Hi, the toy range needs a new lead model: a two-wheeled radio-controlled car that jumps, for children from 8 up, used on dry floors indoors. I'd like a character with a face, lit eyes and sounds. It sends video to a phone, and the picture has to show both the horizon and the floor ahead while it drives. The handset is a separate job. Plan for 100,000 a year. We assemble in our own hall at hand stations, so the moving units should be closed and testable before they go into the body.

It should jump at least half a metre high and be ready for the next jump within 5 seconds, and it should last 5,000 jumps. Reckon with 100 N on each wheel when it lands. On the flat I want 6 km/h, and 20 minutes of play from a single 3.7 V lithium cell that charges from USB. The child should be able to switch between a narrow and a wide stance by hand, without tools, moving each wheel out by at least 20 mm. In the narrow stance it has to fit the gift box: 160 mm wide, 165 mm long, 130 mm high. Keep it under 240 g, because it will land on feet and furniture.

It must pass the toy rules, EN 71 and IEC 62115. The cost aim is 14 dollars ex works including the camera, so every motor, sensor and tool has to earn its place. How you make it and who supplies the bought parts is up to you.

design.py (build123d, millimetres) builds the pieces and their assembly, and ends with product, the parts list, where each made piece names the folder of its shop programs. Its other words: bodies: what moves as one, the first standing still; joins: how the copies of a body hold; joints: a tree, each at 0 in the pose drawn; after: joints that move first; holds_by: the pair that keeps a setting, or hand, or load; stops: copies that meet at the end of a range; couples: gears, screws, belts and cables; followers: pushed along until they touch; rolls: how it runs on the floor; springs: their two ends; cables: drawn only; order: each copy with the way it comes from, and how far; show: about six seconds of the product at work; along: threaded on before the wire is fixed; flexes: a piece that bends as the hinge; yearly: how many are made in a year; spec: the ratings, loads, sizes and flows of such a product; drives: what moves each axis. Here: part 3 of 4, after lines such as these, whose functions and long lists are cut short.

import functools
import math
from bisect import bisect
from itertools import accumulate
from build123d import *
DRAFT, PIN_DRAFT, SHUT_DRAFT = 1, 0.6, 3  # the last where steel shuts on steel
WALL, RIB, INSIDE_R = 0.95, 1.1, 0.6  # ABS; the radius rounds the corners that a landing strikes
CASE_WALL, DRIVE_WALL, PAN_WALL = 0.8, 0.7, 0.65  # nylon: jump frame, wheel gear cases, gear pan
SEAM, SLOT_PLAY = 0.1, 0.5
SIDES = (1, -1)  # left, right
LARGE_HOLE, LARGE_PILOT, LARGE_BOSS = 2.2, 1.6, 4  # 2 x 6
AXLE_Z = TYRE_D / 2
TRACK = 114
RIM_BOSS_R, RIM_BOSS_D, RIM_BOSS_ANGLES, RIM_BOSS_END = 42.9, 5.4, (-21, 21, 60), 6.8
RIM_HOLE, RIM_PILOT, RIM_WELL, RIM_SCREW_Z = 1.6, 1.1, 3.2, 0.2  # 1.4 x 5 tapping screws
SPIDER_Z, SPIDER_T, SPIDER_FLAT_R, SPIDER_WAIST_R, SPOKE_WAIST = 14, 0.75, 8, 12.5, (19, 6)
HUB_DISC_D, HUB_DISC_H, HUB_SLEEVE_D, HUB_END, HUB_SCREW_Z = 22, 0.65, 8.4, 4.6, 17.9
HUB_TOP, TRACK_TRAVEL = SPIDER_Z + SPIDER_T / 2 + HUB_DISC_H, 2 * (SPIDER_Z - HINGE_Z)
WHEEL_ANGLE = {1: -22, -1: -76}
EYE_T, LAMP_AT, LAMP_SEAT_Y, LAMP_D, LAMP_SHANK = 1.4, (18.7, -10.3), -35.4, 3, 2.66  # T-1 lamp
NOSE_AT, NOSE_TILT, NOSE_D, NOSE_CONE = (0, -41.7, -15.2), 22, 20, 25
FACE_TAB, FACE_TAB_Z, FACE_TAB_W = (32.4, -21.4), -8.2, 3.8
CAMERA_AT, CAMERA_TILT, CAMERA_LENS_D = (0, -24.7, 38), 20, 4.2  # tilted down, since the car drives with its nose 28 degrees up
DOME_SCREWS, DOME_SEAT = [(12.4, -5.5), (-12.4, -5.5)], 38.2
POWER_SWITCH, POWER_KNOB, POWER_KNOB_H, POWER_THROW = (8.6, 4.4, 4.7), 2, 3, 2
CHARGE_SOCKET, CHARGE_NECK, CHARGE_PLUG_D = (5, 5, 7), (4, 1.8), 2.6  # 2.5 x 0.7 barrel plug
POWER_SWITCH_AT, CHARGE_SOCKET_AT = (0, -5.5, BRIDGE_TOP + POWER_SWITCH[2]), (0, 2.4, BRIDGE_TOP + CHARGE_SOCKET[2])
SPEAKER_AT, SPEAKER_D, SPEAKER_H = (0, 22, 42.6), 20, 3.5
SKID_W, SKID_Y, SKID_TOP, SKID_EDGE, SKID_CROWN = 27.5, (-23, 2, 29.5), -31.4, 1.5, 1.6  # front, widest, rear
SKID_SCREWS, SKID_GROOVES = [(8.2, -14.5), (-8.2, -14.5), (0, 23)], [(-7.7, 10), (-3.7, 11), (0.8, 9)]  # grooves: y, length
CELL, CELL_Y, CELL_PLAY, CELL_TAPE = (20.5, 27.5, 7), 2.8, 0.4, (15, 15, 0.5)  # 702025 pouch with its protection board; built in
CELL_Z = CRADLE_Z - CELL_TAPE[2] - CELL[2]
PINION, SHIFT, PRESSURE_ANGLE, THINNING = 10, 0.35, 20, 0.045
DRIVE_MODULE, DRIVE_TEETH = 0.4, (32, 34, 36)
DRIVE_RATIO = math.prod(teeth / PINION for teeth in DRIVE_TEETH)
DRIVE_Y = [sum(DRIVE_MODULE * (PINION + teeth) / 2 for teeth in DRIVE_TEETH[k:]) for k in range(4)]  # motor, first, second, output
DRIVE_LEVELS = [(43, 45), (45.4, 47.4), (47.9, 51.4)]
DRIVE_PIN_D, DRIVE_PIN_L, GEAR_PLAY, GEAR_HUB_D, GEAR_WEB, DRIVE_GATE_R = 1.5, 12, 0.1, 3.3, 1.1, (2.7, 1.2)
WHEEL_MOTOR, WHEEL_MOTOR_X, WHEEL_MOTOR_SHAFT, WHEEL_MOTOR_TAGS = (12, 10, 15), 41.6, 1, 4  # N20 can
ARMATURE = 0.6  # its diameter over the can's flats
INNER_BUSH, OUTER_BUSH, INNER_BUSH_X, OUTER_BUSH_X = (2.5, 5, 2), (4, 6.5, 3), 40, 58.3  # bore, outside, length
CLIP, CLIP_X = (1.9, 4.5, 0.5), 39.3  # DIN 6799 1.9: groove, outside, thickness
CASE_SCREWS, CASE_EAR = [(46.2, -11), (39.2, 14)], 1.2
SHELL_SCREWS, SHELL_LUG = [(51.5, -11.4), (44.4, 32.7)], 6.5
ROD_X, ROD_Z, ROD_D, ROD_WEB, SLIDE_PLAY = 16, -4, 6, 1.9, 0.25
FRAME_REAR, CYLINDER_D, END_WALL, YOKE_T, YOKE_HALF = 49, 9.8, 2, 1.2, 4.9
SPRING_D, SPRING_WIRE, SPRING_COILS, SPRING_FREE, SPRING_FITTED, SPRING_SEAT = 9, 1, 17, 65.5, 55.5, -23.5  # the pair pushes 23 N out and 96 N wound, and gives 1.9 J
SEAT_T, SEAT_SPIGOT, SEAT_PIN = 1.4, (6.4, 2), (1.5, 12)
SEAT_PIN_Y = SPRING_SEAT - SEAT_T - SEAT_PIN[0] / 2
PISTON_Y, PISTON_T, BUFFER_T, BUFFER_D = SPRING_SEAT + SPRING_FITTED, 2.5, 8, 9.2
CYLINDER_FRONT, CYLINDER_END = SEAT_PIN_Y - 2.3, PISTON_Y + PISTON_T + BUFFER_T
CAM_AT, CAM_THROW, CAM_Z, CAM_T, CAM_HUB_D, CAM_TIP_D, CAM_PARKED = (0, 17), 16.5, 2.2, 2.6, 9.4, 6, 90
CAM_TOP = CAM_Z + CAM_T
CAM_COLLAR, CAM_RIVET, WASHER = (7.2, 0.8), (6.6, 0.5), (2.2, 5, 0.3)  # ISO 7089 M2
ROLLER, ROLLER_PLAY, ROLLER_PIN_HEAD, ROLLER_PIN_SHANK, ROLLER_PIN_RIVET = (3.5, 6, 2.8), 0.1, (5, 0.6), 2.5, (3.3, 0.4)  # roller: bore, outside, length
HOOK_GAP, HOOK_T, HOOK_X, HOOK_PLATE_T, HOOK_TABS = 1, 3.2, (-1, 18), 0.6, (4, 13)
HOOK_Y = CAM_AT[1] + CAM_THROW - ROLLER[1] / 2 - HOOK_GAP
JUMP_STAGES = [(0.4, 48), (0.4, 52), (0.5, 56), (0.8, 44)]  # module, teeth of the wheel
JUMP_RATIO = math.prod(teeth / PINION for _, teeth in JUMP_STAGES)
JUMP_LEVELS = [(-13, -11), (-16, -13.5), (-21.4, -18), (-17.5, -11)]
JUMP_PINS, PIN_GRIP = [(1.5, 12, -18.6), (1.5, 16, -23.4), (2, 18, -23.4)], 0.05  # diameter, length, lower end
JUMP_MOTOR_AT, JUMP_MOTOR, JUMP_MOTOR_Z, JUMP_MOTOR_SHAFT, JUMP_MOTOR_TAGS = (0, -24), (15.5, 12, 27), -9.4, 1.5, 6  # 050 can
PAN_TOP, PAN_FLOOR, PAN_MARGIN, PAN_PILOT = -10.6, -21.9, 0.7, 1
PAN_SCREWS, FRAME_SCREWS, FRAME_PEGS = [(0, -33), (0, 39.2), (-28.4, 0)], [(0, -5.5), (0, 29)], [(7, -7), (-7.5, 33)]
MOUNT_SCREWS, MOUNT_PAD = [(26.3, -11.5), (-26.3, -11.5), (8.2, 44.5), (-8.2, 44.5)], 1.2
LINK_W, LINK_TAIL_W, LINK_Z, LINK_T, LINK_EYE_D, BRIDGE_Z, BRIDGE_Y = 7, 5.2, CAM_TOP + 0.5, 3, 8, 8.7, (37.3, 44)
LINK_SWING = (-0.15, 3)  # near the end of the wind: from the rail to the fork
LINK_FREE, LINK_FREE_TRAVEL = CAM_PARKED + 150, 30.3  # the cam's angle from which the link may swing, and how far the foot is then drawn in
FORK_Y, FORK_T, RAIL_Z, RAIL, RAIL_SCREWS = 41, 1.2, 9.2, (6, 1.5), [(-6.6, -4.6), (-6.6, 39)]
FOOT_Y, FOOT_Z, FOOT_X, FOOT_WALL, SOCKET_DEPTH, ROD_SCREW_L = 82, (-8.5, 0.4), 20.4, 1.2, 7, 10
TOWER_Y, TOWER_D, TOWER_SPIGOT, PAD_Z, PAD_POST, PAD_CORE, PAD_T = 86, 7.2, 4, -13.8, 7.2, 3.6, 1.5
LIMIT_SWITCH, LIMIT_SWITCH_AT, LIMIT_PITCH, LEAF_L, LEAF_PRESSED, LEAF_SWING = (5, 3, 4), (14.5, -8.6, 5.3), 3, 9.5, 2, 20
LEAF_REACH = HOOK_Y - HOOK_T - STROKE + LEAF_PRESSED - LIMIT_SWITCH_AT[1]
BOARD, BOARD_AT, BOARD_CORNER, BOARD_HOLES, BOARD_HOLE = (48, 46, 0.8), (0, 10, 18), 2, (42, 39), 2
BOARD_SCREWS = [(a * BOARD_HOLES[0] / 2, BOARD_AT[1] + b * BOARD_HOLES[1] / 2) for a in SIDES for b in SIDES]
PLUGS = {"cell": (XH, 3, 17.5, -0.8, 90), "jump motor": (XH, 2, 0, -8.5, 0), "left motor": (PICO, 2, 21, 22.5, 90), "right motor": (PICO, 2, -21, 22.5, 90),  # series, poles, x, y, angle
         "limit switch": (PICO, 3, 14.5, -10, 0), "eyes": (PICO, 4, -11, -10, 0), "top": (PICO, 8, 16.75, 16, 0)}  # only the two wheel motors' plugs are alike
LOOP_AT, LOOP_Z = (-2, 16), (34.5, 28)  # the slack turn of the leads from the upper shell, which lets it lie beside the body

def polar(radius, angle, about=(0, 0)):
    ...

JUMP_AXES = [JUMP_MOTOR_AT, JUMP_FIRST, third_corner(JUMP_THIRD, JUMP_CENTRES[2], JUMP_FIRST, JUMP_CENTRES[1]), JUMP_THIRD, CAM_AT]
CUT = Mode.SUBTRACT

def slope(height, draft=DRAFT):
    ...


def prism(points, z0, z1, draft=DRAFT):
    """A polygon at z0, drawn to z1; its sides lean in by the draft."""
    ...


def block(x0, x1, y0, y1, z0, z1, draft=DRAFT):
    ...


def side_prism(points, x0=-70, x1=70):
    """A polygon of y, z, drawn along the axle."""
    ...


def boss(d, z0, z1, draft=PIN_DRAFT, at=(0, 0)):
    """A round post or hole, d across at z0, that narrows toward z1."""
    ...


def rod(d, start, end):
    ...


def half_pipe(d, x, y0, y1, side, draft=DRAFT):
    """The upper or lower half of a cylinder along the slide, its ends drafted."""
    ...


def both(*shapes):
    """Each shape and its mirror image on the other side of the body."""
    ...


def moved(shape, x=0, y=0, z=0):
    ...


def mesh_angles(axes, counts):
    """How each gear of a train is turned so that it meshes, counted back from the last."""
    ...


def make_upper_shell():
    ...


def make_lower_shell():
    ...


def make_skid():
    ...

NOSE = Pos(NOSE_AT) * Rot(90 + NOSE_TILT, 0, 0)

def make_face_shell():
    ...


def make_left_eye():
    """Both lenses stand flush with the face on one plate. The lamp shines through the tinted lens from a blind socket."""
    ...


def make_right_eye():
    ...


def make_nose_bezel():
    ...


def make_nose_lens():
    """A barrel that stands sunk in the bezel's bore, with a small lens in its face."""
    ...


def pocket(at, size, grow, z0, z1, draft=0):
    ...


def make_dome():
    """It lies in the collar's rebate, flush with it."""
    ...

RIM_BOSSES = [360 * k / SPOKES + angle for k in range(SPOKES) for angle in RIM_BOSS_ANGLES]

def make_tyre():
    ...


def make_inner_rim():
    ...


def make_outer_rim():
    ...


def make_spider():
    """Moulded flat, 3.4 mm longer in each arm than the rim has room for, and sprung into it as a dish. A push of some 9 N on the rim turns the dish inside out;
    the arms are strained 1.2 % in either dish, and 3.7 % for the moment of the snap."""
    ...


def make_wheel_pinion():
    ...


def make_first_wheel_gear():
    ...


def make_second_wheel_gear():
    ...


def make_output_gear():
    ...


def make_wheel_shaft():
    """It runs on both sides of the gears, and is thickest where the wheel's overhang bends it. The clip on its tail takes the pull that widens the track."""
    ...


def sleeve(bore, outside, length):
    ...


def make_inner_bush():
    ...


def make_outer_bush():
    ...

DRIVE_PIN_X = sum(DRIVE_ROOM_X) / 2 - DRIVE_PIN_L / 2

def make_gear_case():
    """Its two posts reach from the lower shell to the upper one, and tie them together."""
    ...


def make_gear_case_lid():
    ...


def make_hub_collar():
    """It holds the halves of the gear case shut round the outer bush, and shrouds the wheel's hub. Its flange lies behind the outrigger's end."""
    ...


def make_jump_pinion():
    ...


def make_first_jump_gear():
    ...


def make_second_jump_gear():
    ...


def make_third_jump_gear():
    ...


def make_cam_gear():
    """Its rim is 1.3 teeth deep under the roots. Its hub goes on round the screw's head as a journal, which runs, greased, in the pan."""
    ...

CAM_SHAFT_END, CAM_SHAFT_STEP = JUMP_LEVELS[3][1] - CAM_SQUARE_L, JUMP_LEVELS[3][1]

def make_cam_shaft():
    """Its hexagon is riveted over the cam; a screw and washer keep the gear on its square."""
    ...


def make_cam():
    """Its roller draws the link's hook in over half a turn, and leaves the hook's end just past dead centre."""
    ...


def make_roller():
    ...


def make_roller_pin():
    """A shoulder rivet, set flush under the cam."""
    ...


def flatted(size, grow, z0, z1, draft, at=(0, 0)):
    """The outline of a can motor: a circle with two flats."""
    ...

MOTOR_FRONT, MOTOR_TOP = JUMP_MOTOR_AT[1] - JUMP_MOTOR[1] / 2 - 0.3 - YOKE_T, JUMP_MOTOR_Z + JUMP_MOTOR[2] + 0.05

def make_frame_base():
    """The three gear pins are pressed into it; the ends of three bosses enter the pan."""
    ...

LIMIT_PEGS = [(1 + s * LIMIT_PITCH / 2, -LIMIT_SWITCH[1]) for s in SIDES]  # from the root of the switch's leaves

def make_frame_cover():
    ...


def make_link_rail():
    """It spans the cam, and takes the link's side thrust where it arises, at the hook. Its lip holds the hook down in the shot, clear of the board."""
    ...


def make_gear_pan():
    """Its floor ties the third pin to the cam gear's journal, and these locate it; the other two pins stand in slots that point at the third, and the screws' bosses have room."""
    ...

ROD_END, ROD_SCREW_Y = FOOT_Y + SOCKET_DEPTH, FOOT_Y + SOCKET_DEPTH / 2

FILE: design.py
def make_guide_rod():
    """Piston and rod run in grease."""
    start = PISTON_Y + 1
    with BuildPart() as guide:
        add([block(-ROD_D, ROD_D, start, ROD_END, ROD_Z - ROD_WEB / 2, ROD_Z + ROD_WEB / 2, 0), block(-ROD_WEB / 2, ROD_WEB / 2, start, ROD_END, ROD_Z - ROD_D, ROD_Z + ROD_D, 0)])
        add(boss(LARGE_BOSS + 0.2, ROD_Z - ROD_D, ROD_Z + ROD_D, 0, (0, ROD_SCREW_Y)))
        bar = rod(ROD_D, (0, start, ROD_Z), (0, ROD_END, ROD_Z))
        add(bar.chamfer(0.5, None, bar.edges().sort_by(Axis.Y)[-1:]), mode=Mode.INTERSECT)
        add([half_pipe(CYLINDER_D - 2 * SLIDE_PLAY, 0, PISTON_Y, PISTON_Y + PISTON_T, s) for s in SIDES])
        add([boss(LARGE_PILOT, ROD_Z + s * ROD_D / 2, ROD_Z, at=(0, ROD_SCREW_Y)) for s in SIDES], mode=CUT)
    return guide.part


def make_buffer():
    """When the foot finds no floor the pair takes the whole shot: each gives 3.5 mm at some 650 N, and bulges into the cylinder's windows."""
    bore, outside, middle = ROD_D / 2 + 0.1, BUFFER_D / 2, BUFFER_T / 2
    lean = slope(middle)
    with BuildPart() as buffer:
        with BuildSketch(Plane.XZ):
            Polygon((bore + lean, 0), (outside - lean, 0), (outside, middle), (outside - lean, BUFFER_T), (bore + lean, BUFFER_T), (bore, middle), align=None)
        revolve(axis=Axis.Z)
    return buffer.part


def make_spring():
    """Sized for some 10,000 jumps."""
    wire = (SPRING_COILS + 2) * math.pi * (SPRING_D - SPRING_WIRE)
    return sleeve(math.sqrt(SPRING_D**2 - SPRING_WIRE**2 * wire / SPRING_FITTED), SPRING_D, SPRING_FITTED)


def make_spring_seat():
    """It is pushed into the cylinder behind the spring, and a pin is set across its back."""
    outside, (spigot, high) = CYLINDER_D / 2 - 0.15, SEAT_SPIGOT
    with BuildPart() as seat:
        with BuildSketch(Plane.XZ):
            Polygon((spigot / 2 - 1.1, -SEAT_T), (outside, -SEAT_T), (outside, -0.3), (outside - 0.3, 0), (spigot / 2, 0), (spigot / 2 - 0.4, high), (spigot / 2 - 1.2, high), align=None)
        revolve(axis=Axis.Z)
    return seat.part


HOOK_PLATE = [(HOOK_X[0], LINK_Z), (HOOK_X[1], LINK_Z), (HOOK_X[1], BRIDGE_Z),
              *((x + u, BRIDGE_Z + v) for x in HOOK_TABS[::-1] for u, v in ((0.9, 0), (1.4, 1.8), (-1.4, 1.8), (-0.9, 0))), (HOOK_X[0], BRIDGE_Z)]


def make_hook_plate():
    """The roller's track and the edge that it leaves; two dovetails key it in the link."""
    with BuildPart() as plate:
        with BuildSketch(Plane.XZ.offset(-HOOK_Y)) as blank:
            Polygon(*HOOK_PLATE, align=None)
            fillet(blank.vertices(), HOOK_PLATE_T / 2)
        extrude(amount=HOOK_PLATE_T)
    return plate.part


def roller_way():
    """The room under the link's bridge: the roller's way, and the relief behind the plate's free end."""
    back = HOOK_Y - HOOK_PLATE_T
    way = side_prism([(back, LINK_Z - 1), (back, BRIDGE_Z), (BRIDGE_Y[0], BRIDGE_Z), (BRIDGE_Y[0] + 0.3, LINK_Z - 1)])
    return way + prism([(HOOK_X[0] + 0.8, back + 1), (HOOK_X[0] + 0.8, back), (HOOK_X[0] + 3.5, back - 5), (-40, back - 5), (-40, back + 1)], LINK_Z - 1, BRIDGE_Z, SHUT_DRAFT)

def make_link():
    """Its bar lies in the line of the pull and bridges the roller. It swings on the foot's tower: wound, its narrow tail lies in the fork, and the roller flicks the hook clear."""
    half, tail, front, end = LINK_W / 2, LINK_TAIL_W / 2, HOOK_Y - HOOK_T, HOOK_X[1] + 0.2
    bar_top, top, (wall, ramp) = LINK_Z + LINK_T, BRIDGE_Z + LINK_T, BRIDGE_Y
    with BuildPart() as link:
        add(prism([(0.6 - half, front), (end, front), (end, HOOK_Y + 1.2), (half, wall - 1), (half, ramp), (tail, TOWER_Y), (-tail, TOWER_Y), (-half, ramp), (-half, front + 1)], LINK_Z, top, 1.5))
        add([roller_way(), side_prism([(wall + 1.5, top), (ramp, bar_top), (TOWER_Y + 1, bar_top), (TOWER_Y + 1, top)])], mode=CUT)
        add(boss(LINK_EYE_D, LINK_Z, bar_top, 2, (0, TOWER_Y)))
        add(prism([(1.5 - half, ramp + 1), (half - 1.5, ramp + 1), (tail - 1.35, TOWER_Y - 6), (1.35 - tail, TOWER_Y - 6)], bar_top, LINK_Z + 1.2, 5), mode=CUT)
        add(block(1.5 - half, half - 1.5, wall + 1.8, ramp - 0.6, top, LINK_Z + 1.4, 3), mode=CUT)
        add([make_hook_plate(), boss(TOWER_SPIGOT + 0.25, LINK_Z, bar_top, 1.5, (0, TOWER_Y))], mode=CUT)
    return link.part


def foot_sockets(front=FOOT_Y - 1):
    with BuildPart() as pin:
        with BuildSketch():
            radius = (ROD_D + SLIDE_PLAY) / 2
            Polygon((0, front), (radius + 0.3, front), (radius + 0.3, FOOT_Y), (radius + 0.03, FOOT_Y + 0.3), (radius - 0.04, ROD_END), (0, ROD_END), align=None)
        revolve(axis=Axis.Y)
    return [moved(pin.part, x=s * ROD_X, z=ROD_Z) for s in SIDES]


def pad_post(grow):
    """The round-ended post under the foot, thicker all round by grow."""
    radius = PAD_POST / 2 + grow
    with BuildPart() as post:
        with BuildSketch(Plane.XZ):
            with BuildLine():
                Polyline((0, PAD_Z - radius), (0, FOOT_Z[0]), (radius + slope(FOOT_Z[0] - PAD_Z), FOOT_Z[0]), (radius, PAD_Z))
                RadiusArc((radius, PAD_Z), (0, PAD_Z - radius), radius)
            make_face()
        revolve(axis=Axis.Z)
    return post.part


TOWER_TOP = LINK_Z + LINK_T + 0.1


def make_foot():
    """Each rod's screw passes both walls of its socket. The post above the pad takes the jump's thrust."""
    bottom, top = FOOT_Z
    heel, inner = ROD_END + FOOT_WALL + 0.2, ROD_X - ROD_D / 2 - FOOT_WALL
    tower, screw_end = (0, TOWER_Y), top - ROD_SCREW_L - 0.5
    with BuildPart() as foot:
        add(prism([(FOOT_X - 1, FOOT_Y), (FOOT_X, FOOT_Y + 1), (FOOT_X, heel - 1), (FOOT_X - 1, heel),
                   (1 - FOOT_X, heel), (-FOOT_X, heel - 1), (-FOOT_X, FOOT_Y + 1), (1 - FOOT_X, FOOT_Y)], bottom, top, PIN_DRAFT))
        hollow = block(TOWER_D / 2 - 0.6, inner, FOOT_Y + FOOT_WALL, heel - FOOT_WALL, top, bottom + FOOT_WALL, PIN_DRAFT)
        add(both(hollow.fillet(INSIDE_R, hollow.edges().sort_by(Axis.Z)[:8])), mode=CUT)
        add([boss(TOWER_D, bottom, LINK_Z, PIN_DRAFT, tower), boss(TOWER_SPIGOT, LINK_Z, TOWER_TOP, 1.5, tower), moved(pad_post(0), y=TOWER_Y)])
        add([boss(PAD_CORE, PAD_Z - PAD_POST / 2, 0.8, at=tower), boss(LARGE_PILOT, TOWER_TOP, TOWER_TOP - 6.5, at=tower)], mode=CUT)
        add(foot_sockets(), mode=CUT)
        with Locations([(s * ROD_X, ROD_SCREW_Y) for s in SIDES]):
            add(boss(LARGE_BOSS + 0.4, bottom, screw_end, 3))
            add([boss(LARGE_HOLE - 0.1, ROD_Z, top, 0), boss(LARGE_PILOT, ROD_Z, screw_end, 0)], mode=CUT)
    return foot.part


def make_foot_pad():
    """A thin cap, glued on the foot's post."""
    with BuildPart() as pad:
        add(pad_post(PAD_T))
        add(pad_post(0.03), mode=CUT)
    return pad.part


# ---------------------------------------------------------------- board and bought parts


def make_main_board():
    with BuildPart() as board:
        with BuildSketch():
            RectangleRounded(*BOARD[:2], BOARD_CORNER)
            with GridLocations(*BOARD_HOLES, 2, 2):
                Circle(BOARD_HOLE / 2, mode=CUT)
        extrude(amount=BOARD[2])
    return board.part


def can_motor(size, shaft, collar, tags):
    """Its face is at z = 0 and its shaft points up."""
    with BuildPart() as can:
        add([flatted(size, 0, 0, -size[2], 0), boss(collar, 0, 1, 0), boss(5, -size[2], -size[2] - 1.2, 0)])
        add([block(s * tags - 0.15, s * tags + 0.15, -0.75, 0.75, -size[2], -size[2] - 1.8, 0) for s in SIDES])
        add([boss(shaft + 0.04, 1, 1 - size[2], 0), boss(ARMATURE * size[1] + 0.4, -1.5, 3 - size[2], 0)], mode=CUT)
    return can.part


def motor_shaft(size, shaft, out):
    with BuildPart() as rotor:
        add([boss(shaft, out, 1.1 - size[2], 0), boss(ARMATURE * size[1], -1.7, 3.2 - size[2], 0)])
    return rotor.part


def make_wheel_motor():
    return can_motor(WHEEL_MOTOR, WHEEL_MOTOR_SHAFT, 4, WHEEL_MOTOR_TAGS)


def make_wheel_rotor():
    return motor_shaft(WHEEL_MOTOR, WHEEL_MOTOR_SHAFT, DRIVE_LEVELS[1][0] - WHEEL_MOTOR_X)


def make_jump_motor():
    return can_motor(JUMP_MOTOR, JUMP_MOTOR_SHAFT, 4.8, JUMP_MOTOR_TAGS)


def make_jump_rotor():
    return motor_shaft(JUMP_MOTOR, JUMP_MOTOR_SHAFT, JUMP_MOTOR_Z - JUMP_LEVELS[0][0] + 0.2)


def make_tapping_screw(d, length):
    head, high = round(1.9 * d, 1), 0.83 * d
    with BuildPart() as screw:
        with BuildSketch(Plane.XZ):
            Polygon((0, -length), (0.1 * d, -length), (d / 2, 0.8 * d - length), (d / 2, 0), (head / 2, 0), (head / 2, 0.5 * high), (0.34 * head, high), (0, high), align=None)
        revolve(axis=Axis.Z)
        add([block(-0.55 * d, 0.55 * d, -0.2, 0.2, high, 0.4 * high, 8), block(-0.2, 0.2, -0.55 * d, 0.55 * d, high, 0.4 * high, 8)], mode=CUT)
    return screw.part


def make_link_screw():
    """2 x 6 with a washer head."""
    with BuildPart() as screw:
        add([make_tapping_screw(2, 6), boss(6, 0, 0.5, 0)])
    return screw.part


def make_machine_screw(length):
    """M2 with a pan head."""
    with BuildPart() as screw:
        with BuildSketch(Plane.XZ):
            Polygon((0, -length), (0.75, -length), (1, 0.24 - length), (1, 0), (2, 0), (2, 0.7), (1.2, 1.6), (0, 1.6), align=None)
        revolve(axis=Axis.Z)
        add([block(-1.1, 1.1, -0.25, 0.25, 1.6, 0.6, 8), block(-0.25, 0.25, -1.1, 1.1, 1.6, 0.6, 8)], mode=CUT)
    return screw.part


def make_clip():
    groove, outside, thickness = CLIP
    with BuildPart() as clip:
        add(sleeve(groove, outside, thickness))
        add(prism([(-0.41 * groove, 0), (0.41 * groove, 0), (0.3 * outside, outside / 2), (-0.3 * outside, outside / 2)], 0, thickness, 0), mode=CUT)
    return clip.part


def make_pin(d, length):
    with BuildPart() as pin:
        Cylinder(d / 2, length, align=(Align.CENTER, Align.CENTER, Align.MIN))
        chamfer(pin.edges().filter_by(GeomType.CIRCLE), d / 10)
    return pin.part


def make_lamp():
    shoulder = 1 + LAMP_SHANK
    with BuildPart() as lamp:
        add([boss(3.8, 0, 1, 0), boss(LAMP_D, 1, shoulder, 0), *(block(s * 1.25 - 0.25, s * 1.25 + 0.25, -0.25, 0.25, 0, -4, 0) for s in SIDES)])
        with Locations((0, 0, shoulder)):
            Sphere(LAMP_D / 2)
    return lamp.part


def make_cell():
    with BuildPart() as cell:
        Box(*CELL, align=(Align.CENTER, Align.CENTER, Align.MIN))
        fillet(cell.edges().filter_by(Axis.Y), 2)
    return cell.part


def make_cell_tape():
    with BuildPart() as tape:
        Box(*CELL_TAPE, align=(Align.CENTER, Align.CENTER, Align.MIN))
    return tape.part


def make_speaker():
    with BuildPart() as speaker:
        add([boss(SPEAKER_D, 0, -2, 0), boss(12, -2, -SPEAKER_H, 0)])
        add(boss(SPEAKER_D - 3, 0, -0.8, 60), mode=CUT)
    return speaker.part


CAMERA_BOARD_Z = DOME_SEAT - WALL


def make_camera():
    """Camera head on its Wi-Fi board."""
    head, half = Pos(CAMERA_AT) * Rot(CAMERA_TILT - 90, 0, 0), CAMERA_LENS_D / 2 + 0.1
    with BuildPart() as camera:
        add([block(-15.5, 15.5, -16.5, -2.5, CAMERA_BOARD_Z, CAMERA_BOARD_Z - 1, 0), block(-8, 8, -14.5, -4.5, CAMERA_BOARD_Z - 1, CAMERA_BOARD_Z - 2.8, 0)])
        add([head * boss(CAMERA_LENS_D, 0, 5.5, 0), head * block(-half, half, -half, half, 5.5, 8.5, 0), block(-2, 2, -17.5, -15.5, CAMERA_BOARD_Z - 0.5, CAMERA_AT[2] + 2, 0)])
        add([head * boss(2.8, 0, 0.5, 0), *(boss(LARGE_HOLE, 30, 40, 0, at) for at in DOME_SCREWS)], mode=CUT)
    return camera.part


def make_power_switch():
    with BuildPart() as switch:
        add([pocket((0, 0), POWER_SWITCH, 0, 0, -POWER_SWITCH[2]), *(block(x - 0.25, x + 0.25, -0.15, 0.15, -POWER_SWITCH[2], -POWER_SWITCH[2] - 2, 0) for x in (-2, 0, 2))])
        add(pocket((0, 0), (POWER_KNOB + POWER_THROW, POWER_KNOB + SEAM), 0, 0, -2), mode=CUT)
    return switch.part


def make_power_knob():
    with BuildPart() as knob:
        add(pocket((0, 0), (POWER_KNOB, POWER_KNOB), 0, -1.95, POWER_KNOB_H))
    return knob.part


def make_charge_socket():
    with BuildPart() as socket:
        add([pocket((0, 0), CHARGE_SOCKET, 0, 0, -CHARGE_SOCKET[2]), *(block(s * 1.5 - 0.15, s * 1.5 + 0.15, -0.6, 0.6, -CHARGE_SOCKET[2], -CHARGE_SOCKET[2] - 1.5, 0) for s in SIDES)])
        add(boss(CHARGE_NECK[0], 0, CHARGE_NECK[1], 0))
        add(boss(CHARGE_PLUG_D, CHARGE_NECK[1], -5, 0) - boss(0.7, 1, -5, 0), mode=CUT)
    return socket.part


def make_limit_switch():
    """The block of a leaf switch, about the root of its leaves."""
    long, deep, high = LIMIT_SWITCH
    with BuildPart() as switch:
        add([pocket((1, 0), LIMIT_SWITCH, 0, 0, high), block(1 - long / 2, 1 + long / 2, -deep - 1.3, 0, 0, 1.2, 0)])
        add([block(x - 0.1, x + 0.1, -deep / 2 - 2.5, 0, 2.4, 3.6, 0) for x in (0, 2)])
        add([boss(2.1, 0.9, high - 0.9, 0), prism([(0, 0.75), (-3, 0.75), (-3, -1.9), (0, -0.75)], 0.9, high - 0.9, 0), *(boss(1.4, 0, 2, 0, at) for at in LIMIT_PEGS)], mode=CUT)
    return switch.part


def make_switch_leaves():
    """Both leaves, and the finger that the hook pushes."""
    with BuildPart() as leaves:
        add([boss(2, 1, LIMIT_SWITCH[2] - 1, 0), *(block(-LEAF_L - 0.5, 0, y - 0.1, y + 0.1, 1, LIMIT_SWITCH[2] - 1, 0) for y in (-0.45, 0.45))])
        add([block(-LEAF_L - 0.5, -LEAF_L + 0.5, 0.45, LEAF_REACH - 0.5, 1, LIMIT_SWITCH[2] - 1, 0), boss(1, 1, LIMIT_SWITCH[2] - 1, 0, (-LEAF_L, LEAF_REACH - 0.5))])
    return leaves.part


def make_plug(series, poles):
    """A keyed plug in its socket."""
    pitch, ends, deep, high, _ = series
    size = (pitch * (poles - 1) + ends, deep)
    with BuildPart() as plug:
        add([pocket((0, 0), size, 0, 0, high - 1.4), pocket((0, 0), size, -0.3, high - 1.4, high)])
        add(block(-0.5, 0.5, -deep / 2, 0.4 - deep / 2, 1.5, high, 0), mode=CUT)
    return plug.part


# ---------------------------------------------------------------- assembly

BODY = Pos(0, 0, AXLE_Z)
UP = Rot(180, 0, 0)
DRIVE = {1: BODY, -1: BODY * Rot(0, 180, 0)}  # the right drive is the left one, turned over
AXLE = {s: DRIVE[s] * Location(Plane.YZ) for s in SIDES}
WHEEL = {s: AXLE[s] * Pos(0, 0, TRACK / 2) * Rot(0, 0, WHEEL_ANGLE[s]) for s in SIDES}
DRIVE_ANGLES = mesh_angles([(y, 0) for y in DRIVE_Y], DRIVE_TEETH)
JUMP_ANGLES = mesh_angles(JUMP_AXES, [count for _, count in JUMP_STAGES])
DRIVE_GEAR = [{s: AXLE[s] * Pos(y, 0) * Rot(0, 0, angle) for s in SIDES} for y, angle in zip(DRIVE_Y, DRIVE_ANGLES)]
JUMP_GEAR = [BODY * Pos(at) * Rot(0, 0, angle) for at, angle in zip(JUMP_AXES, JUMP_ANGLES)]
WHEEL_MOTOR_PLACE = {s: AXLE[s] * Pos(DRIVE_Y[0], 0, WHEEL_MOTOR_X) for s in SIDES}
JUMP_MOTOR_PLACE = BODY * Pos(*JUMP_MOTOR_AT, JUMP_MOTOR_Z) * UP
CAM_PLACE = JUMP_GEAR[4] * Rot(0, 0, CAM_PARKED)
LIMIT_SWITCH_PLACE = BODY * Pos(LIMIT_SWITCH_AT)
BOARD_TOP = BOARD_AT[2] + BOARD[2]
PLUG_PLACE = {name: BODY * Pos(x, y, BOARD_TOP) * Rot(0, 0, angle) for name, (_, _, x, y, angle) in PLUGS.items()}

if __name__ == "__main__":
    tiny, small, large = make_tapping_screw(1.4, 5), make_tapping_screw(1.7, 5), make_tapping_screw(2, 6)
    short_pin = make_pin(DRIVE_PIN_D, DRIVE_PIN_L)
    assembly = Compound(children=[
        BODY * make_lower_shell(),  # Lower shell-1
        BODY * make_upper_shell(),  # Upper shell-1
        BODY * make_face_shell(),  # Face shell-1
        BODY * make_skid(),  # Skid-1
        BODY * make_dome(),  # Dome-1
        BODY * make_left_eye(),  # Left eye-1
        BODY * make_right_eye(),  # Right eye-1
        BODY * NOSE * make_nose_bezel(),  # Nose bezel-1
        BODY * NOSE * make_nose_lens(),  # Nose lens-1
        *[WHEEL[s] * make_tyre() for s in SIDES],  # Tyre
        *[WHEEL[s] * make_inner_rim() for s in SIDES],  # Inner rim
        *[WHEEL[s] * make_outer_rim() for s in SIDES],  # Outer rim
        *[WHEEL[s] * make_spider() for s in SIDES],  # Spider
        *[WHEEL[s] * Pos(*polar(RIM_BOSS_R, angle), RIM_SCREW_Z) * UP * tiny for s in SIDES for angle in RIM_BOSSES],  # Rim screw
        *[WHEEL[s] * Pos(0, 0, HUB_SCREW_Z) * make_machine_screw(4) for s in SIDES],  # Hub screw
        *[DRIVE[s] * make_gear_case() for s in SIDES],  # Gear case
        *[DRIVE[s] * make_gear_case_lid() for s in SIDES],  # Gear case lid
        *[DRIVE[s] * Pos(*at, CASE_EAR) * small for s in SIDES for at in CASE_SCREWS],  # Case screw
        *[WHEEL_MOTOR_PLACE[s] * make_wheel_motor() for s in SIDES],  # Wheel motor
        *[WHEEL_MOTOR_PLACE[s] * make_wheel_rotor() for s in SIDES],  # Wheel rotor
        *[DRIVE_GEAR[0][s] * make_wheel_pinion() for s in SIDES],  # Wheel pinion
        *[DRIVE_GEAR[1][s] * make_first_wheel_gear() for s in SIDES],  # First wheel gear
        *[DRIVE_GEAR[2][s] * make_second_wheel_gear() for s in SIDES],  # Second wheel gear
        *[DRIVE_GEAR[3][s] * make_output_gear() for s in SIDES],  # Output gear
        *[AXLE[s] * Pos(y, 0, DRIVE_PIN_X) * short_pin for s in SIDES for y in DRIVE_Y[1:3]],  # Drive pin
        *[AXLE[s] * Rot(0, 0, WHEEL_ANGLE[s]) * make_wheel_shaft() for s in SIDES],  # Wheel shaft
        *[AXLE[s] * Pos(0, 0, INNER_BUSH_X) * make_inner_bush() for s in SIDES],  # Inner bush
        *[AXLE[s] * Pos(0, 0, OUTER_BUSH_X) * make_outer_bush() for s in SIDES],  # Outer bush
        *[AXLE[s] * make_hub_collar() for s in SIDES],  # Hub collar
        *[AXLE[s] * Pos(0, 0, CLIP_X) * make_clip() for s in SIDES],  # Shaft clip
        BODY * make_frame_base(),  # Frame base-1
        BODY * make_frame_cover(),  # Frame cover-1
        BODY * make_gear_pan(),  # Gear pan-1
        *[BODY * Pos(*at, ROD_Z + CASE_WALL) * small for at in FRAME_SCREWS],  # Frame screw
        *[BODY * Pos(*at, PAN_TOP - PAN_PILOT - CASE_EAR) * UP * small for at in PAN_SCREWS],  # Pan screw
        *[BODY * Pos(*at, ROD_Z + MOUNT_PAD) * large for at in MOUNT_SCREWS],  # Mount screw
        JUMP_MOTOR_PLACE * make_jump_motor(),  # Jump motor-1
        JUMP_MOTOR_PLACE * make_jump_rotor(),  # Jump rotor-1
        JUMP_GEAR[0] * make_jump_pinion(),  # Jump pinion-1
        JUMP_GEAR[1] * make_first_jump_gear(),  # First jump gear-1
        JUMP_GEAR[2] * make_second_jump_gear(),  # Second jump gear-1
        JUMP_GEAR[3] * make_third_jump_gear(),  # Third jump gear-1
        JUMP_GEAR[4] * make_cam_gear(),  # Cam gear-1
        CAM_PLACE * make_cam_shaft(),  # Cam shaft-1
        CAM_PLACE * make_cam(),  # Cam-1
        CAM_PLACE * Pos(0, CAM_THROW, CAM_TOP + ROLLER_PLAY) * make_roller(),  # Roller-1
        CAM_PLACE * Pos(0, CAM_THROW) * make_roller_pin(),  # Roller pin-1
        JUMP_GEAR[4] * Pos(0, 0, CAM_SHAFT_END) * UP * sleeve(*WASHER),  # Cam washer-1
        JUMP_GEAR[4] * Pos(0, 0, CAM_SHAFT_END - WASHER[2]) * UP * make_machine_screw(3),  # Cam screw-1
        BODY * Pos(*JUMP_AXES[1], JUMP_PINS[0][2]) * make_pin(*JUMP_PINS[0][:2]),  # First jump pin-1
        BODY * Pos(*JUMP_AXES[2], JUMP_PINS[1][2]) * make_pin(*JUMP_PINS[1][:2]),  # Second jump pin-1
        BODY * Pos(*JUMP_AXES[3], JUMP_PINS[2][2]) * make_pin(*JUMP_PINS[2][:2]),  # Third jump pin-1
        *[BODY * Pos(s * ROD_X, 0) * make_guide_rod() for s in SIDES],  # Guide rod
        *[BODY * Pos(s * ROD_X, SPRING_SEAT, ROD_Z) * Rot(-90, 0, 0) * make_spring() for s in SIDES],  # Spring
        *[BODY * Pos(s * ROD_X, CYLINDER_END - BUFFER_T, ROD_Z) * Rot(-90, 0, 0) * make_buffer() for s in SIDES],  # Buffer
        *[BODY * Pos(s * ROD_X, SPRING_SEAT, ROD_Z) * Rot(-90, 0, 0) * make_spring_seat() for s in SIDES],  # Spring seat
        *[BODY * Pos(s * ROD_X, SEAT_PIN_Y, ROD_Z - SEAT_PIN[1] / 2) * make_pin(*SEAT_PIN) for s in SIDES],  # Seat pin
        BODY * make_link(),  # Link-1
        BODY * make_hook_plate(),  # Hook plate-1
        BODY * make_link_rail(),  # Link rail-1
        *[BODY * Pos(*at, RAIL_Z + RAIL[1]) * small for at in RAIL_SCREWS],  # Rail screw
        BODY * make_foot(),  # Foot-1
        BODY * Pos(0, TOWER_Y) * make_foot_pad(),  # Foot pad-1
        *[BODY * Pos(s * ROD_X, ROD_SCREW_Y, FOOT_Z[1]) * make_tapping_screw(2, ROD_SCREW_L) for s in SIDES],  # Rod screw
        BODY * Pos(0, TOWER_Y, TOWER_TOP) * make_link_screw(),  # Link screw-1
        LIMIT_SWITCH_PLACE * make_limit_switch(),  # Limit switch-1
        LIMIT_SWITCH_PLACE * make_switch_leaves(),  # Switch leaves-1
        BODY * Pos(BOARD_AT) * make_main_board(),  # Main board-1
        *[BODY * Pos(*at, BOARD_TOP) * small for at in BOARD_SCREWS],  # Board screw
        PLUG_PLACE["cell"] * make_plug(*PLUGS["cell"][:2]),  # Cell plug-1
        PLUG_PLACE["jump motor"] * make_plug(*PLUGS["jump motor"][:2]),  # Power plug-1
        *[PLUG_PLACE[name] * make_plug(*PLUGS[name][:2]) for name in ("left motor", "right motor")],  # Signal plug
        PLUG_PLACE["limit switch"] * make_plug(*PLUGS["limit switch"][:2]),  # Switch plug-1
        PLUG_PLACE["eyes"] * make_plug(*PLUGS["eyes"][:2]),  # Eye plug-1
        PLUG_PLACE["top"] * make_plug(*PLUGS["top"][:2]),  # Top plug-1
        BODY * Pos(0, CELL_Y, CELL_Z + CELL[2]) * make_cell_tape(),  # Cell tape-1
        BODY * Pos(0, CELL_Y, CELL_Z) * make_cell(),  # Cell-1
        BODY * Pos(SPEAKER_AT) * make_speaker(),  # Speaker-1
        BODY * make_camera(),  # Camera-1
        BODY * Pos(POWER_SWITCH_AT) * make_power_switch(),  # Power switch-1
        BODY * Pos(POWER_SWITCH_AT) * Pos(POWER_THROW / 2, 0) * make_power_knob(),  # Power knob-1
        BODY * Pos(CHARGE_SOCKET_AT) * make_charge_socket(),  # Charge socket-1
        *[BODY * Pos(s * LAMP_AT[0], LAMP_SEAT_Y + 1, LAMP_AT[1]) * Rot(90, 0, 0) * make_lamp() for s in SIDES],  # Eye lamp
        *[BODY * Pos(*at, CAMERA_BOARD_Z - 1) * UP * large for at in DOME_SCREWS],  # Dome screw
        *[BODY * Pos(*at, SKID_TOP - WALL) * UP * small for at in SKID_SCREWS],  # Skid screw
        *[BODY * Pos(s * FACE_TAB[0], FACE_TAB[1], FACE_TAB_Z + WALL) * small for s in SIDES],  # Face screw
        *[BODY * Pos(s * x, y, -SHELL_LUG - WALL) * UP * small for s in SIDES for x, y in SHELL_SCREWS],  # Lower screw
        *[BODY * Pos(s * x, y, SHELL_LUG + WALL) * small for s in SIDES for x, y in SHELL_SCREWS],  # Upper screw
    ])


# ---------------------------------------------------------------- product


def made(name, material, finish, **more):
    return {name: {"folder": name.lower().replace(" ", "_"), "material": material, "finish": finish, **more}}


def copies(name, last, first=1):
    return [f"{name}-{k}" for k in range(first, last + 1)]


def world(x, y, z):
    return [x, y, z + AXLE_Z]


def hinge(name, at, axis):
    return {"name": name, "type": "hinge", "on": "body", "moves": name, "at": world(*at), "axis": axis}


def put(what, way=None, travel=30):
    return {"put": [what] if isinstance(what, str) else what, **({"from": way, "travel": travel} if way else {})}


def leads(plug, poles, terminals, half_pitch, leaving, *through):
    """Leads side by side, from a part's terminals down into these poles of a plug on the main board: plus (red), minus (black), thermistor (white).
    A point on their way may be followed by a heading."""
    (pitch, _, _, high, d), count, x, y, angle = PLUGS[plug]
    middle, reach = (max(poles) + min(poles)) / 2, (max(poles) - min(poles)) / 2
    end = polar(pitch * (middle - (count + 1) / 2), angle, (x, y))
    last = Vector(polar(pitch * reach, angle))
    way = [Vector(world(*point[:3])) for point in (terminals, *through, (*end, BOARD_TOP + high))]
    heads = [Vector(leaving), *(Vector(point[3:]) if point[3:] else (b - a) / (b - a).length ** 2 + (c - b) / (c - b).length ** 2
                                for point, a, b, c in zip(through, way, way[1:], way[2:])), Vector(BELOW)]
    heads, apart = [head.normalized() for head in heads], [Vector(half_pitch)]
    for a, b in zip(heads, heads[1:]):
        apart.append((apart[-1] - (a + b) * (apart[-1].dot(b) / (1 + a.dot(b)))).normalized() * min(last.length, 1.25))
    sense = math.copysign(1, apart[-1].dot(last))
    twist = apart[-1].get_signed_angle(last * sense, heads[-1])
    apart = [off.rotate(Axis((0, 0, 0), head), twist * min(k / (len(way) - 3), 1)) for k, (off, head) in enumerate(zip(apart, heads))]
    apart[-2:] = [off.normalized() * last.length for off in apart[-2:]]
    return [{"d": d, "finish": finish, "through": [["body", [round(v, 2) for v in point + off * (sense * (pole - middle) / reach)], [round(v, 3) for v in head]] for point, off, head in zip(way, apart, heads)]}
            for pole, finish in zip(poles, ("red plastic", "black plastic", "white plastic"))]


def top_leads(pair, *start):
    """A pair from the upper shell: it makes a slack turn above the board on its way to the top plug."""
    (pitch, *_), count, x, _, _ = PLUGS["top"]
    radius, (high, low) = x - LOOP_AT[0] + pitch * (2 * pair - 1 - count / 2), LOOP_Z
    turn = [(*polar(radius, angle, LOOP_AT), high + (low - high) * angle / 360, *polar(1, angle + 90), 0) for angle in range(0, 360, 60)]
    return leads("top", (2 * pair - 1, 2 * pair), *start, *turn, (LOOP_AT[0] + radius, LOOP_AT[1] - 3.5, low, *BEHIND))


WHITE, BLACK, NATURAL = "#f2f0ec plastic", "#18181a plastic", "#e6e0cf plastic"
X, Y, Z = [1, 0, 0], [0, 1, 0], [0, 0, 1]
ABOVE, BELOW, AHEAD, BEHIND = Z, [0, 0, -1], [0, -1, 0], Y
HANDS = [(1, "left", 1), (2, "right", -1)]
RIM_SCREWS = len(RIM_BOSSES)
PLUG_COPIES = [f"{name} plug-1" for name in ("Cell", "Power", "Switch", "Eye", "Top")] + copies("Signal plug", 2)
JUMP_PIN_COPIES = [f"{name} jump pin-1" for name in ("First", "Second", "Third")]
WHEEL_MOTOR_NAME = "brushed DC motor N20 with knurled shaft, 3.7 V, 15000 rpm, stall 1.4 mN m at 1 A"
JUMP_MOTOR_NAME = "brushed DC motor 050 with knurled shaft, 3.7 V, 15000 rpm, stall 6.8 mN m at 3.2 A"
LIMIT_SWITCH_NAME = "leaf switch, normally open, closes at 0.8 of 3 mm, 30 V 0.1 A"
POWER_SWITCH_NAME = "slide switch SS12D07 with detent, 30 V 0.3 A"
MESH_EFFICIENCY = 0.9
WINDING_TORQUE, LANDING = 1.5, 100  # N m at the cam, greased; N on each wheel
WHEEL_PEAK, JUMP_PEAK = 0.0014 * DRIVE_RATIO * MESH_EFFICIENCY**3, 0.0068 * JUMP_RATIO * MESH_EFFICIENCY**4
NOSE_WAY = [0, -math.cos(math.radians(NOSE_TILT)), -math.sin(math.radians(NOSE_TILT))]


def drive_steps(n, hand, s):
    """Each axis is laid into its own seats in the lower half of the case, the cluster gears last: they roll into mesh. The case is greased and closed."""
    inboard, outboard, top = [-s, 0, 0], [s, 0, 0], [0, 0, s]
    axes = {"shaft": [put(f"Wheel shaft-{n}"), *(put(f"{name}-{n}", inboard) for name in ("Outer bush", "Output gear", "Inner bush")), put(f"Shaft clip-{n}", [0, 0, -s])],
            "motor": [put([f"Wheel motor-{n}", f"Wheel rotor-{n}"]), put(f"Wheel pinion-{n}", outboard)],
            "second axis": [put(f"Second wheel gear-{n}"), put(f"Drive pin-{2 * n}", outboard)],
            "first axis": [put(f"First wheel gear-{n}"), put(f"Drive pin-{2 * n - 1}", outboard)]}
    return [{"group": f"{hand} drive", "steps": [
        put(f"Gear case-{n}"), *(step for name, steps in axes.items() for step in ({"group": f"{hand} {name}", "steps": steps}, put(f"@{hand} {name}", top))),
        put(f"Gear case lid-{n}", top), put(copies("Case screw", 2 * n, 2 * n - 1), top), put(f"Hub collar-{n}", outboard)]},
        put(f"@{hand} drive", ABOVE, 40), put(copies("Lower screw", 2 * n, 2 * n - 1), BELOW)]


def wheel_steps(n, hand, s):
    inboard, outboard = [-s, 0, 0], [s, 0, 0]
    return [{"group": f"{hand} wheel", "steps": [put(f"Inner rim-{n}"), put(f"Tyre-{n}", outboard), put(f"Outer rim-{n}", outboard),
                                                 put(copies("Rim screw", RIM_SCREWS * n, RIM_SCREWS * (n - 1) + 1), inboard), put(f"Spider-{n}", outboard)]},
            put(f"@{hand} wheel", outboard, 40), put(f"Hub screw-{n}", outboard)]


product = {
    "name": "Two-wheeled jumping RC car",
    "yearly": 100000,
    "pieces": {
        **made("Lower shell", "ABS", WHITE), **made("Upper shell", "ABS", WHITE), **made("Face shell", "ABS", WHITE), **made("Skid", "ABS", WHITE),
        **made("Dome", "ABS", "#0c0c0e plastic"), **made("Left eye", "PC", "#0f3d1e plastic"), **made("Right eye", "PC", "#0f3d1e plastic"),
        **made("Nose bezel", "ABS", BLACK), **made("Nose lens", "PC", "#3a3d46 plastic"),
        **made("Tyre", "foam", "black foam"),
        **made("Inner rim", "ABS", WHITE), **made("Outer rim", "ABS", WHITE), **made("Spider", "PP", "#222226 plastic", flexible=True, set=True),
        **made("Gear case", "PA6", BLACK), **made("Gear case lid", "PA6", BLACK), **made("Hub collar", "PA6", BLACK),
        **made("Wheel pinion", "acetal (POM)", WHITE), **made("First wheel gear", "PA6", NATURAL), **made("Second wheel gear", "acetal (POM)", WHITE), **made("Output gear", "PA6", NATURAL),
        **made("Wheel shaft", "bolt steel 23MnB4", "blackened steel"), **made("Inner bush", "sintered bronze", "bronze"), **made("Outer bush", "sintered bronze", "bronze"),
        **made("Frame base", "PA6", BLACK), **made("Frame cover", "PA6", BLACK), **made("Gear pan", "PA6", BLACK),
        **made("Jump pinion", "PA6", NATURAL), **made("First jump gear", "acetal (POM)", WHITE), **made("Second jump gear", "PA6-GF30", "dark grey plastic"),
        **made("Third jump gear", "PBT-GF30", NATURAL), **made("Cam gear", "PA6-GF30", "dark grey plastic"),
        **made("Cam shaft", "bolt steel 23MnB4", "zinc steel", set=True), **made("Cam", "sintered steel", "blackened steel"),

        **made("Roller", "case-hardening steel 16MnCr5", "blackened steel"), **made("Roller pin", "bolt steel 23MnB4", "zinc steel", set=True),
        **made("Guide rod", "PA6-GF30", BLACK), **made("Spring", "spring steel", "steel"), **made("Spring seat", "PA6", BLACK), **made("Buffer", "TPU", "black rubber"),
        **made("Link", "aluminium A380", "aluminium"), **made("Hook plate", "stainless spring steel 301", "steel"), **made("Link rail", "acetal (POM)", WHITE),
        **made("Foot", "PA6-GF30", BLACK), **made("Foot pad", "rubber NR", "black rubber"),
        **made("Main board", "FR4", "green plastic"),
        **{name: {"bought": "TAPPING 1.7x5"} for name in ("Case screw", "Frame screw", "Pan screw", "Rail screw", "Board screw", "Skid screw", "Face screw", "Lower screw", "Upper screw")},
        **{name: {"bought": "TAPPING 2x6"} for name in ("Mount screw", "Dome screw")},
        "Rod screw": {"bought": f"TAPPING 2x{ROD_SCREW_L}"},
        "Link screw": {"bought": "tapping screw for plastics with washer head, 2 x 6", "material": "steel", "finish": "zinc steel",
                       "threads": [{"male": True, "d": 2, "pitch": -0.9, "from": [0, 0, 0], "to": [0, 0, -6]}]},
        "Rim screw": {"bought": "TAPPING 1.4x5"},
        "Hub screw": {"bought": "ISO7045 M2x4", "finish": "blackened steel"},
        "Cam screw": {"bought": "ISO7045 M2x3"},
        "Cam washer": {"bought": "ISO7089 M2"},
        "Shaft clip": {"bought": f"DIN6799 {CLIP[0]}"},
        "Seat pin": {"bought": f"ISO2338 {SEAT_PIN[0]}x{SEAT_PIN[1]}"},
        "Drive pin": {"bought": f"ISO2338 {DRIVE_PIN_D}x{DRIVE_PIN_L}"},
        **{f"{name} jump pin": {"bought": f"ISO2338 {d}x{length}"} for name, (d, length, _) in zip(("First", "Second", "Third"), JUMP_PINS)},
        "Wheel motor": {"bought": WHEEL_MOTOR_NAME, "material": "steel", "finish": "zinc steel", "grams": 3.3},
        "Wheel rotor": {"bought": WHEEL_MOTOR_NAME, "material": "steel", "finish": "steel", "grams": 1.2},
        "Jump motor": {"bought": JUMP_MOTOR_NAME, "material": "steel", "finish": "zinc steel", "grams": 11},
        "Jump rotor": {"bought": JUMP_MOTOR_NAME, "material": "steel", "finish": "steel", "grams": 4.5},
        "Limit switch": {"bought": LIMIT_SWITCH_NAME, "finish": "black plastic", "grams": 0.2},
        "Switch leaves": {"bought": LIMIT_SWITCH_NAME, "finish": "brass", "grams": 0.1},
        "Power switch": {"bought": POWER_SWITCH_NAME, "finish": "zinc steel", "grams": 0.3},
        "Power knob": {"bought": POWER_SWITCH_NAME, "finish": "black plastic", "grams": 0.05},
        "Charge socket": {"bought": "DC socket for a 2.5 x 0.7 barrel plug, 5 V 1 A", "finish": "black plastic", "grams": 0.35},
        **{name: {"bought": f"connector JST XH, {poles} poles, socket with keyed plug, 3 A", "finish": "white plastic", "grams": 0.15 * poles} for name, poles in (("Power plug", 2), ("Cell plug", 3))},
        **{name: {"bought": f"connector Molex PicoBlade, {poles} poles, socket with keyed plug, 1 A", "finish": "white plastic", "grams": 0.03 * poles}
           for name, poles in (("Signal plug", 2), ("Switch plug", 3), ("Eye plug", 4), ("Top plug", 8))},
        "Cell": {"bought": "lithium polymer cell 702025, 3.7 V 250 mAh 25 C, with protection circuit and thermistor, three leads", "finish": "aluminium", "grams": 7},
        "Cell tape": {"bought": "double-sided foam tape 15 x 15 x 0.5", "material": "foam", "finish": "black foam"},
        "Speaker": {"bought": "speaker 20 mm, 16 ohm 0.5 W", "finish": "black plastic", "grams": 1.6},
        "Camera": {"bought": "camera module with Wi-Fi board, 2 megapixels, 3.7 V 0.7 W", "finish": "#101012 plastic", "grams": 2.2},
        "Eye lamp": {"bought": "LED 3", "finish": "#5dff6a plastic"},
    },
    "bodies": {
        "body": ["Lower shell-1"],
        **{name: members for n, hand, _ in HANDS for name, members in {
            f"{hand} wheel": [f"Wheel shaft-{n}", f"Output gear-{n}", f"Spider-{n}", f"Hub screw-{n}", f"Shaft clip-{n}"],
            f"{hand} rim": [f"Inner rim-{n}", f"Outer rim-{n}", f"Tyre-{n}", *copies("Rim screw", RIM_SCREWS * n, RIM_SCREWS * (n - 1) + 1)],
            f"{hand} second gear": [f"Second wheel gear-{n}"], f"{hand} first gear": [f"First wheel gear-{n}"], f"{hand} rotor": [f"Wheel rotor-{n}", f"Wheel pinion-{n}"]}.items()},
        "jump cam": ["Cam shaft-1", "Cam-1", "Cam gear-1", "Cam washer-1", "Cam screw-1", "Roller pin-1"], "roller": ["Roller-1"], "third jump gear": ["Third jump gear-1"], "second jump gear": ["Second jump gear-1"],
        "first jump gear": ["First jump gear-1"], "jump rotor": ["Jump rotor-1", "Jump pinion-1"],
        "foot": ["Foot-1", "Foot pad-1", "Link screw-1", *copies("Guide rod", 2), *copies("Rod screw", 2)], "link": ["Link-1", "Hook plate-1"],
        "switch leaves": ["Switch leaves-1"], "power knob": ["Power knob-1"],
    },
    "joins": [
        *(join for n, _, _ in HANDS for join in ([f"Wheel pinion-{n}", f"Wheel rotor-{n}", "press"], [f"Output gear-{n}", f"Wheel shaft-{n}", "press"], [f"Tyre-{n}", f"Inner rim-{n}", "glue"],
                                                     [f"Spider-{n}", f"Inner rim-{n}", "snap"])),
        ["Jump pinion-1", "Jump rotor-1", "press"], ["Cam shaft-1", "Cam-1", "stake"], ["Roller pin-1", "Cam-1", "stake"], ["Link-1", "Hook plate-1", "overmould"],
        *([pin, "Frame base-1", "press"] for pin in JUMP_PIN_COPIES + copies("Seat pin", 2)), ["Foot pad-1", "Foot-1", "glue"], ["Limit switch-1", "Frame cover-1", "glue"],
        ["Left eye-1", "Face shell-1", "glue"], ["Right eye-1", "Face shell-1", "glue"], ["Nose bezel-1", "Face shell-1", "glue"], ["Nose lens-1", "Nose bezel-1", "glue"],
        ["Eye lamp-1", "Left eye-1", "glue"], ["Eye lamp-2", "Right eye-1", "glue"], ["Speaker-1", "Upper shell-1", "glue"],
        ["Cell tape-1", "Lower shell-1", "glue"], ["Cell-1", "Cell tape-1", "glue"],
        *([plug, "Main board-1", "solder"] for plug in PLUG_COPIES),
    ],
    "joints": [
        *(joint for n, hand, s in HANDS for joint in (
            hinge(f"{hand} wheel", (s * OUTER_BUSH_X, 0, 0), X),
            {"name": f"{hand} track", "type": "slide", "on": f"{hand} wheel", "moves": f"{hand} rim", "at": world(s * (TRACK / 2 + SPIDER_Z), 0, 0), "axis": [s, 0, 0], "range": [0, TRACK_TRAVEL], "flexes": f"Spider-{n}"},
            *(hinge(f"{hand} {name}", (s * DRIVE_LEVELS[1][0], y, 0), X) for name, y in zip(("rotor", "first gear", "second gear"), DRIVE_Y)))),
        *(hinge(name, (*at, PAN_TOP), BELOW) for name, at in zip(("jump rotor", "first jump gear", "second jump gear", "third jump gear", "jump cam"), JUMP_AXES)),
        {"name": "jump", "type": "slide", "on": "body", "moves": "foot", "at": world(0, CYLINDER_END, ROD_Z), "axis": AHEAD, "range": [0, FOOT_Y - FRAME_REAR]},
        {"name": "roller", "type": "hinge", "on": "jump cam", "moves": "roller", "at": world(*polar(CAM_THROW, 90 + CAM_PARKED, CAM_AT), CAM_TOP + ROLLER[2] / 2), "axis": Z},
        {"name": "link", "type": "hinge", "on": "foot", "moves": "link", "at": world(0, TOWER_Y, LINK_Z + LINK_T / 2), "axis": Z, "range": list(LINK_SWING), "after": {"jump cam": LINK_FREE, "jump": LINK_FREE_TRAVEL}, "holds_by": "load"},
        {**hinge("switch leaves", (*LIMIT_SWITCH_AT[:2], LIMIT_SWITCH_AT[2] + LIMIT_SWITCH[2] / 2), Z), "range": [0, LEAF_SWING]},
        {"name": "power", "type": "slide", "on": "body", "moves": "power knob", "at": world(*POWER_SWITCH_AT), "axis": X, "range": [-POWER_THROW, 0], "holds_by": ["Power switch-1", "Power knob-1"]},
    ],
    "stops": [{"joint": "jump", "at": 0, "between": ["Guide rod-1", "Buffer-1"]}, {"joint": "jump", "at": FOOT_Y - FRAME_REAR, "between": ["Foot-1", "Frame base-1"]}],
    "couples": [
        *({"follows": f"{hand} {fast}", "drive": f"{hand} {slow}", "ratio": -count / PINION, "between": [f"{pinion}-{n}", f"{wheel}-{n}"]} for n, hand, _ in HANDS
          for fast, slow, count, pinion, wheel in (("second gear", "wheel", DRIVE_TEETH[2], "Second wheel gear", "Output gear"), ("first gear", "second gear", DRIVE_TEETH[1], "First wheel gear", "Second wheel gear"),
                                                   ("rotor", "first gear", DRIVE_TEETH[0], "Wheel pinion", "First wheel gear"))),
        *({"follows": fast, "drive": slow, "ratio": -JUMP_STAGES[k][1] / PINION, "between": [f"{pinion}-1", f"{wheel}-1"]}
          for k, fast, slow, pinion, wheel in ((3, "third jump gear", "jump cam", "Third jump gear", "Cam gear"), (2, "second jump gear", "third jump gear", "Second jump gear", "Third jump gear"),
                                               (1, "first jump gear", "second jump gear", "First jump gear", "Second jump gear"), (0, "jump rotor", "first jump gear", "Jump pinion", "First jump gear"))),
    ],
    "followers": [{"joint": "jump", "between": ["Hook plate-1", "Roller-1"], "toward": -1}, {"joint": "switch leaves", "between": ["Switch leaves-1", "Link-1"], "toward": -1}],
    "springs": [{"copy": f"Spring-{n}", "from": ["body", world(s * ROD_X, SPRING_SEAT, ROD_Z)], "to": ["foot", world(s * ROD_X, PISTON_Y, ROD_Z)]} for n, _, s in HANDS],
    # Peaks are stall torques at 3.7 V on the motor, speeds are without load. On the cell the jump cam stalls at 2.2 N m; a wind asks 1.5 for a moment, with roller, rail, rods and cam shaft greased.
    "drives": [
        *({"joint": f"{hand} wheel", "by": [f"Wheel motor-{n}", f"Wheel rotor-{n}"], "rated": round(0.3 * WHEEL_PEAK, 3), "peak": round(WHEEL_PEAK, 3), "speed": round(6 * 15000 / DRIVE_RATIO)} for n, hand, _ in HANDS),
        {"joint": "jump cam", "by": ["Jump motor-1", "Jump rotor-1"], "rated": round(0.4 * JUMP_PEAK, 1), "peak": round(JUMP_PEAK, 1), "speed": round(6 * 15000 / JUMP_RATIO)},
    ],
    "rolls": {"along": AHEAD, "wheels": [["left wheel", "Tyre-1"], ["right wheel", "Tyre-2"]]},
    # Rails: cell, 3.7 V, 3 A at most, since the wheels stand while the jump winds; switched cell through a SiS415DNT, whose gate the power switch pulls low (off stops all drives);
    #   3.0 V, 60 mA, from a low-drop regulator for controller, radio and motion sensor; 5 V, 0.3 A, from the charge socket to a TP4056, which charges only while the cell's thermistor reads 5 to 45 C.
    # Wheel motors: one bridge of a DRV8411 each (1.65 to 11 V, 4 A peak), chopped at 1 A; the controller reads both sense resistors and lets go of a wheel that has stalled for 1 s.
    # Jump motor: CSD16327Q3 with a flyback diode, started on a ramp; 1.9 A at the top of the wind, 2.5 A stalled, on 24 AWG leads. The controller reads its shunt through an INA180 (1 V an amp) and stops it
    #   above 2.3 A or after 6 s, and the springs push the foot out again; a resettable fuse stands behind that.
    # Limit switch: controller input with a pull-up; it closes near the end of the wind and opens at the shot, and the motor runs on until the roller is parked. Nothing holds the wound state.
    # The cell is judged only while the jump motor stands: no wind starts under 3.5 V, and the wheels stop under 3.3 V or when the radio is lost. A low cell does not break off a wind that has begun.
    # The motion sensor steers and steadies the car. The controller breaks off a wind in which the sensor sees no rise of the nose.
    # It cannot tell a hand from the floor, so the buffers are sized for a free shot.
    # Eye lamps: one MOSFET, a resistor each. Speaker: transistor stage. Camera: switched cell, 0.2 A.
    "cables": [
        *leads("cell", (1, 2, 3), (5, CELL_Y + CELL[1] / 2, CELL_Z + 5.5), (1.25, 0, 0), BEHIND, (12, 23, -26.5, *X), (22.5, 15, -23), (27.8, 4, -12), (28, -0.8, 6), (25.2, -0.8, 28.6, *ABOVE), (21.35, -0.8, 32.5, -1, 0, 0)),
        *leads("jump motor", (2, 1), (*JUMP_MOTOR_AT, MOTOR_TOP + 1.7), (JUMP_MOTOR_TAGS, 0, 0), ABOVE, (0, -20, 29), (0, -12.3, 32.4, *BEHIND)),
        *(lead for _, hand, s in HANDS for lead in leads(f"{hand} motor", (2, 1), (s * (WHEEL_MOTOR_X - WHEEL_MOTOR[2] - 1.6), DRIVE_Y[0], 0), (0, WHEEL_MOTOR_TAGS, 0), ABOVE,
                                                         (s * 25.6, 24.5, 11), (s * 26.2, 22.5, 24.3, *ABOVE), (s * 23.6, 22.5, 26.9, -s, 0, 0))),
        *leads("eyes", (3, 4), (LAMP_AT[0], LAMP_SEAT_Y + 3.5, LAMP_AT[1]), (1.25, 0, 0), ABOVE, (17, -32.5, 2), (8, -35, 12), (-4, -35, 17), (-10, -27, 22), (-9.75, -13, 27.3, *BEHIND)),
        *leads("eyes", (1, 2), (-LAMP_AT[0], LAMP_SEAT_Y + 3.5, LAMP_AT[1]), (1.25, 0, 0), ABOVE, (-18, -32, 2), (-15, -25, 18), (-12.25, -13, 27.3, *BEHIND)),
        *leads("limit switch", (1, 3), (LIMIT_SWITCH_AT[0] + 1, LIMIT_SWITCH_AT[1] - LIMIT_SWITCH[1] / 2 - 2.3, LIMIT_SWITCH_AT[2] + 3), (1, 0, 0), (0, -1, 1), (14.5, -16, 15), (14.5, -16, 24.3, *ABOVE), (14.5, -13, 27.3, *BEHIND)),
        *top_leads(1, (-8, SPEAKER_AT[1], SPEAKER_AT[2] - 2), (0, 2, 0), BELOW, (-6, 15, 36), (5, 8, 35, *X)),
        *top_leads(2, (*CHARGE_SOCKET_AT[:2], CHARGE_SOCKET_AT[2] - CHARGE_SOCKET[2] - 1.4), (1.5, 0, 0), (0, 1, -1), (7, 5.5, 35.5)),
        *top_leads(3, (1, POWER_SWITCH_AT[1], POWER_SWITCH_AT[2] - POWER_SWITCH[2] - 1.8), (1, 0, 0), (1, 2, -1), (9, 0.5, 37.5), (15, 7, 35.5)),
        *top_leads(4, (12, -14, CAMERA_BOARD_Z - 1), (1, 0, 0), BELOW, (15.5, -9, 32), (18.5, 3, 34)),
    ],
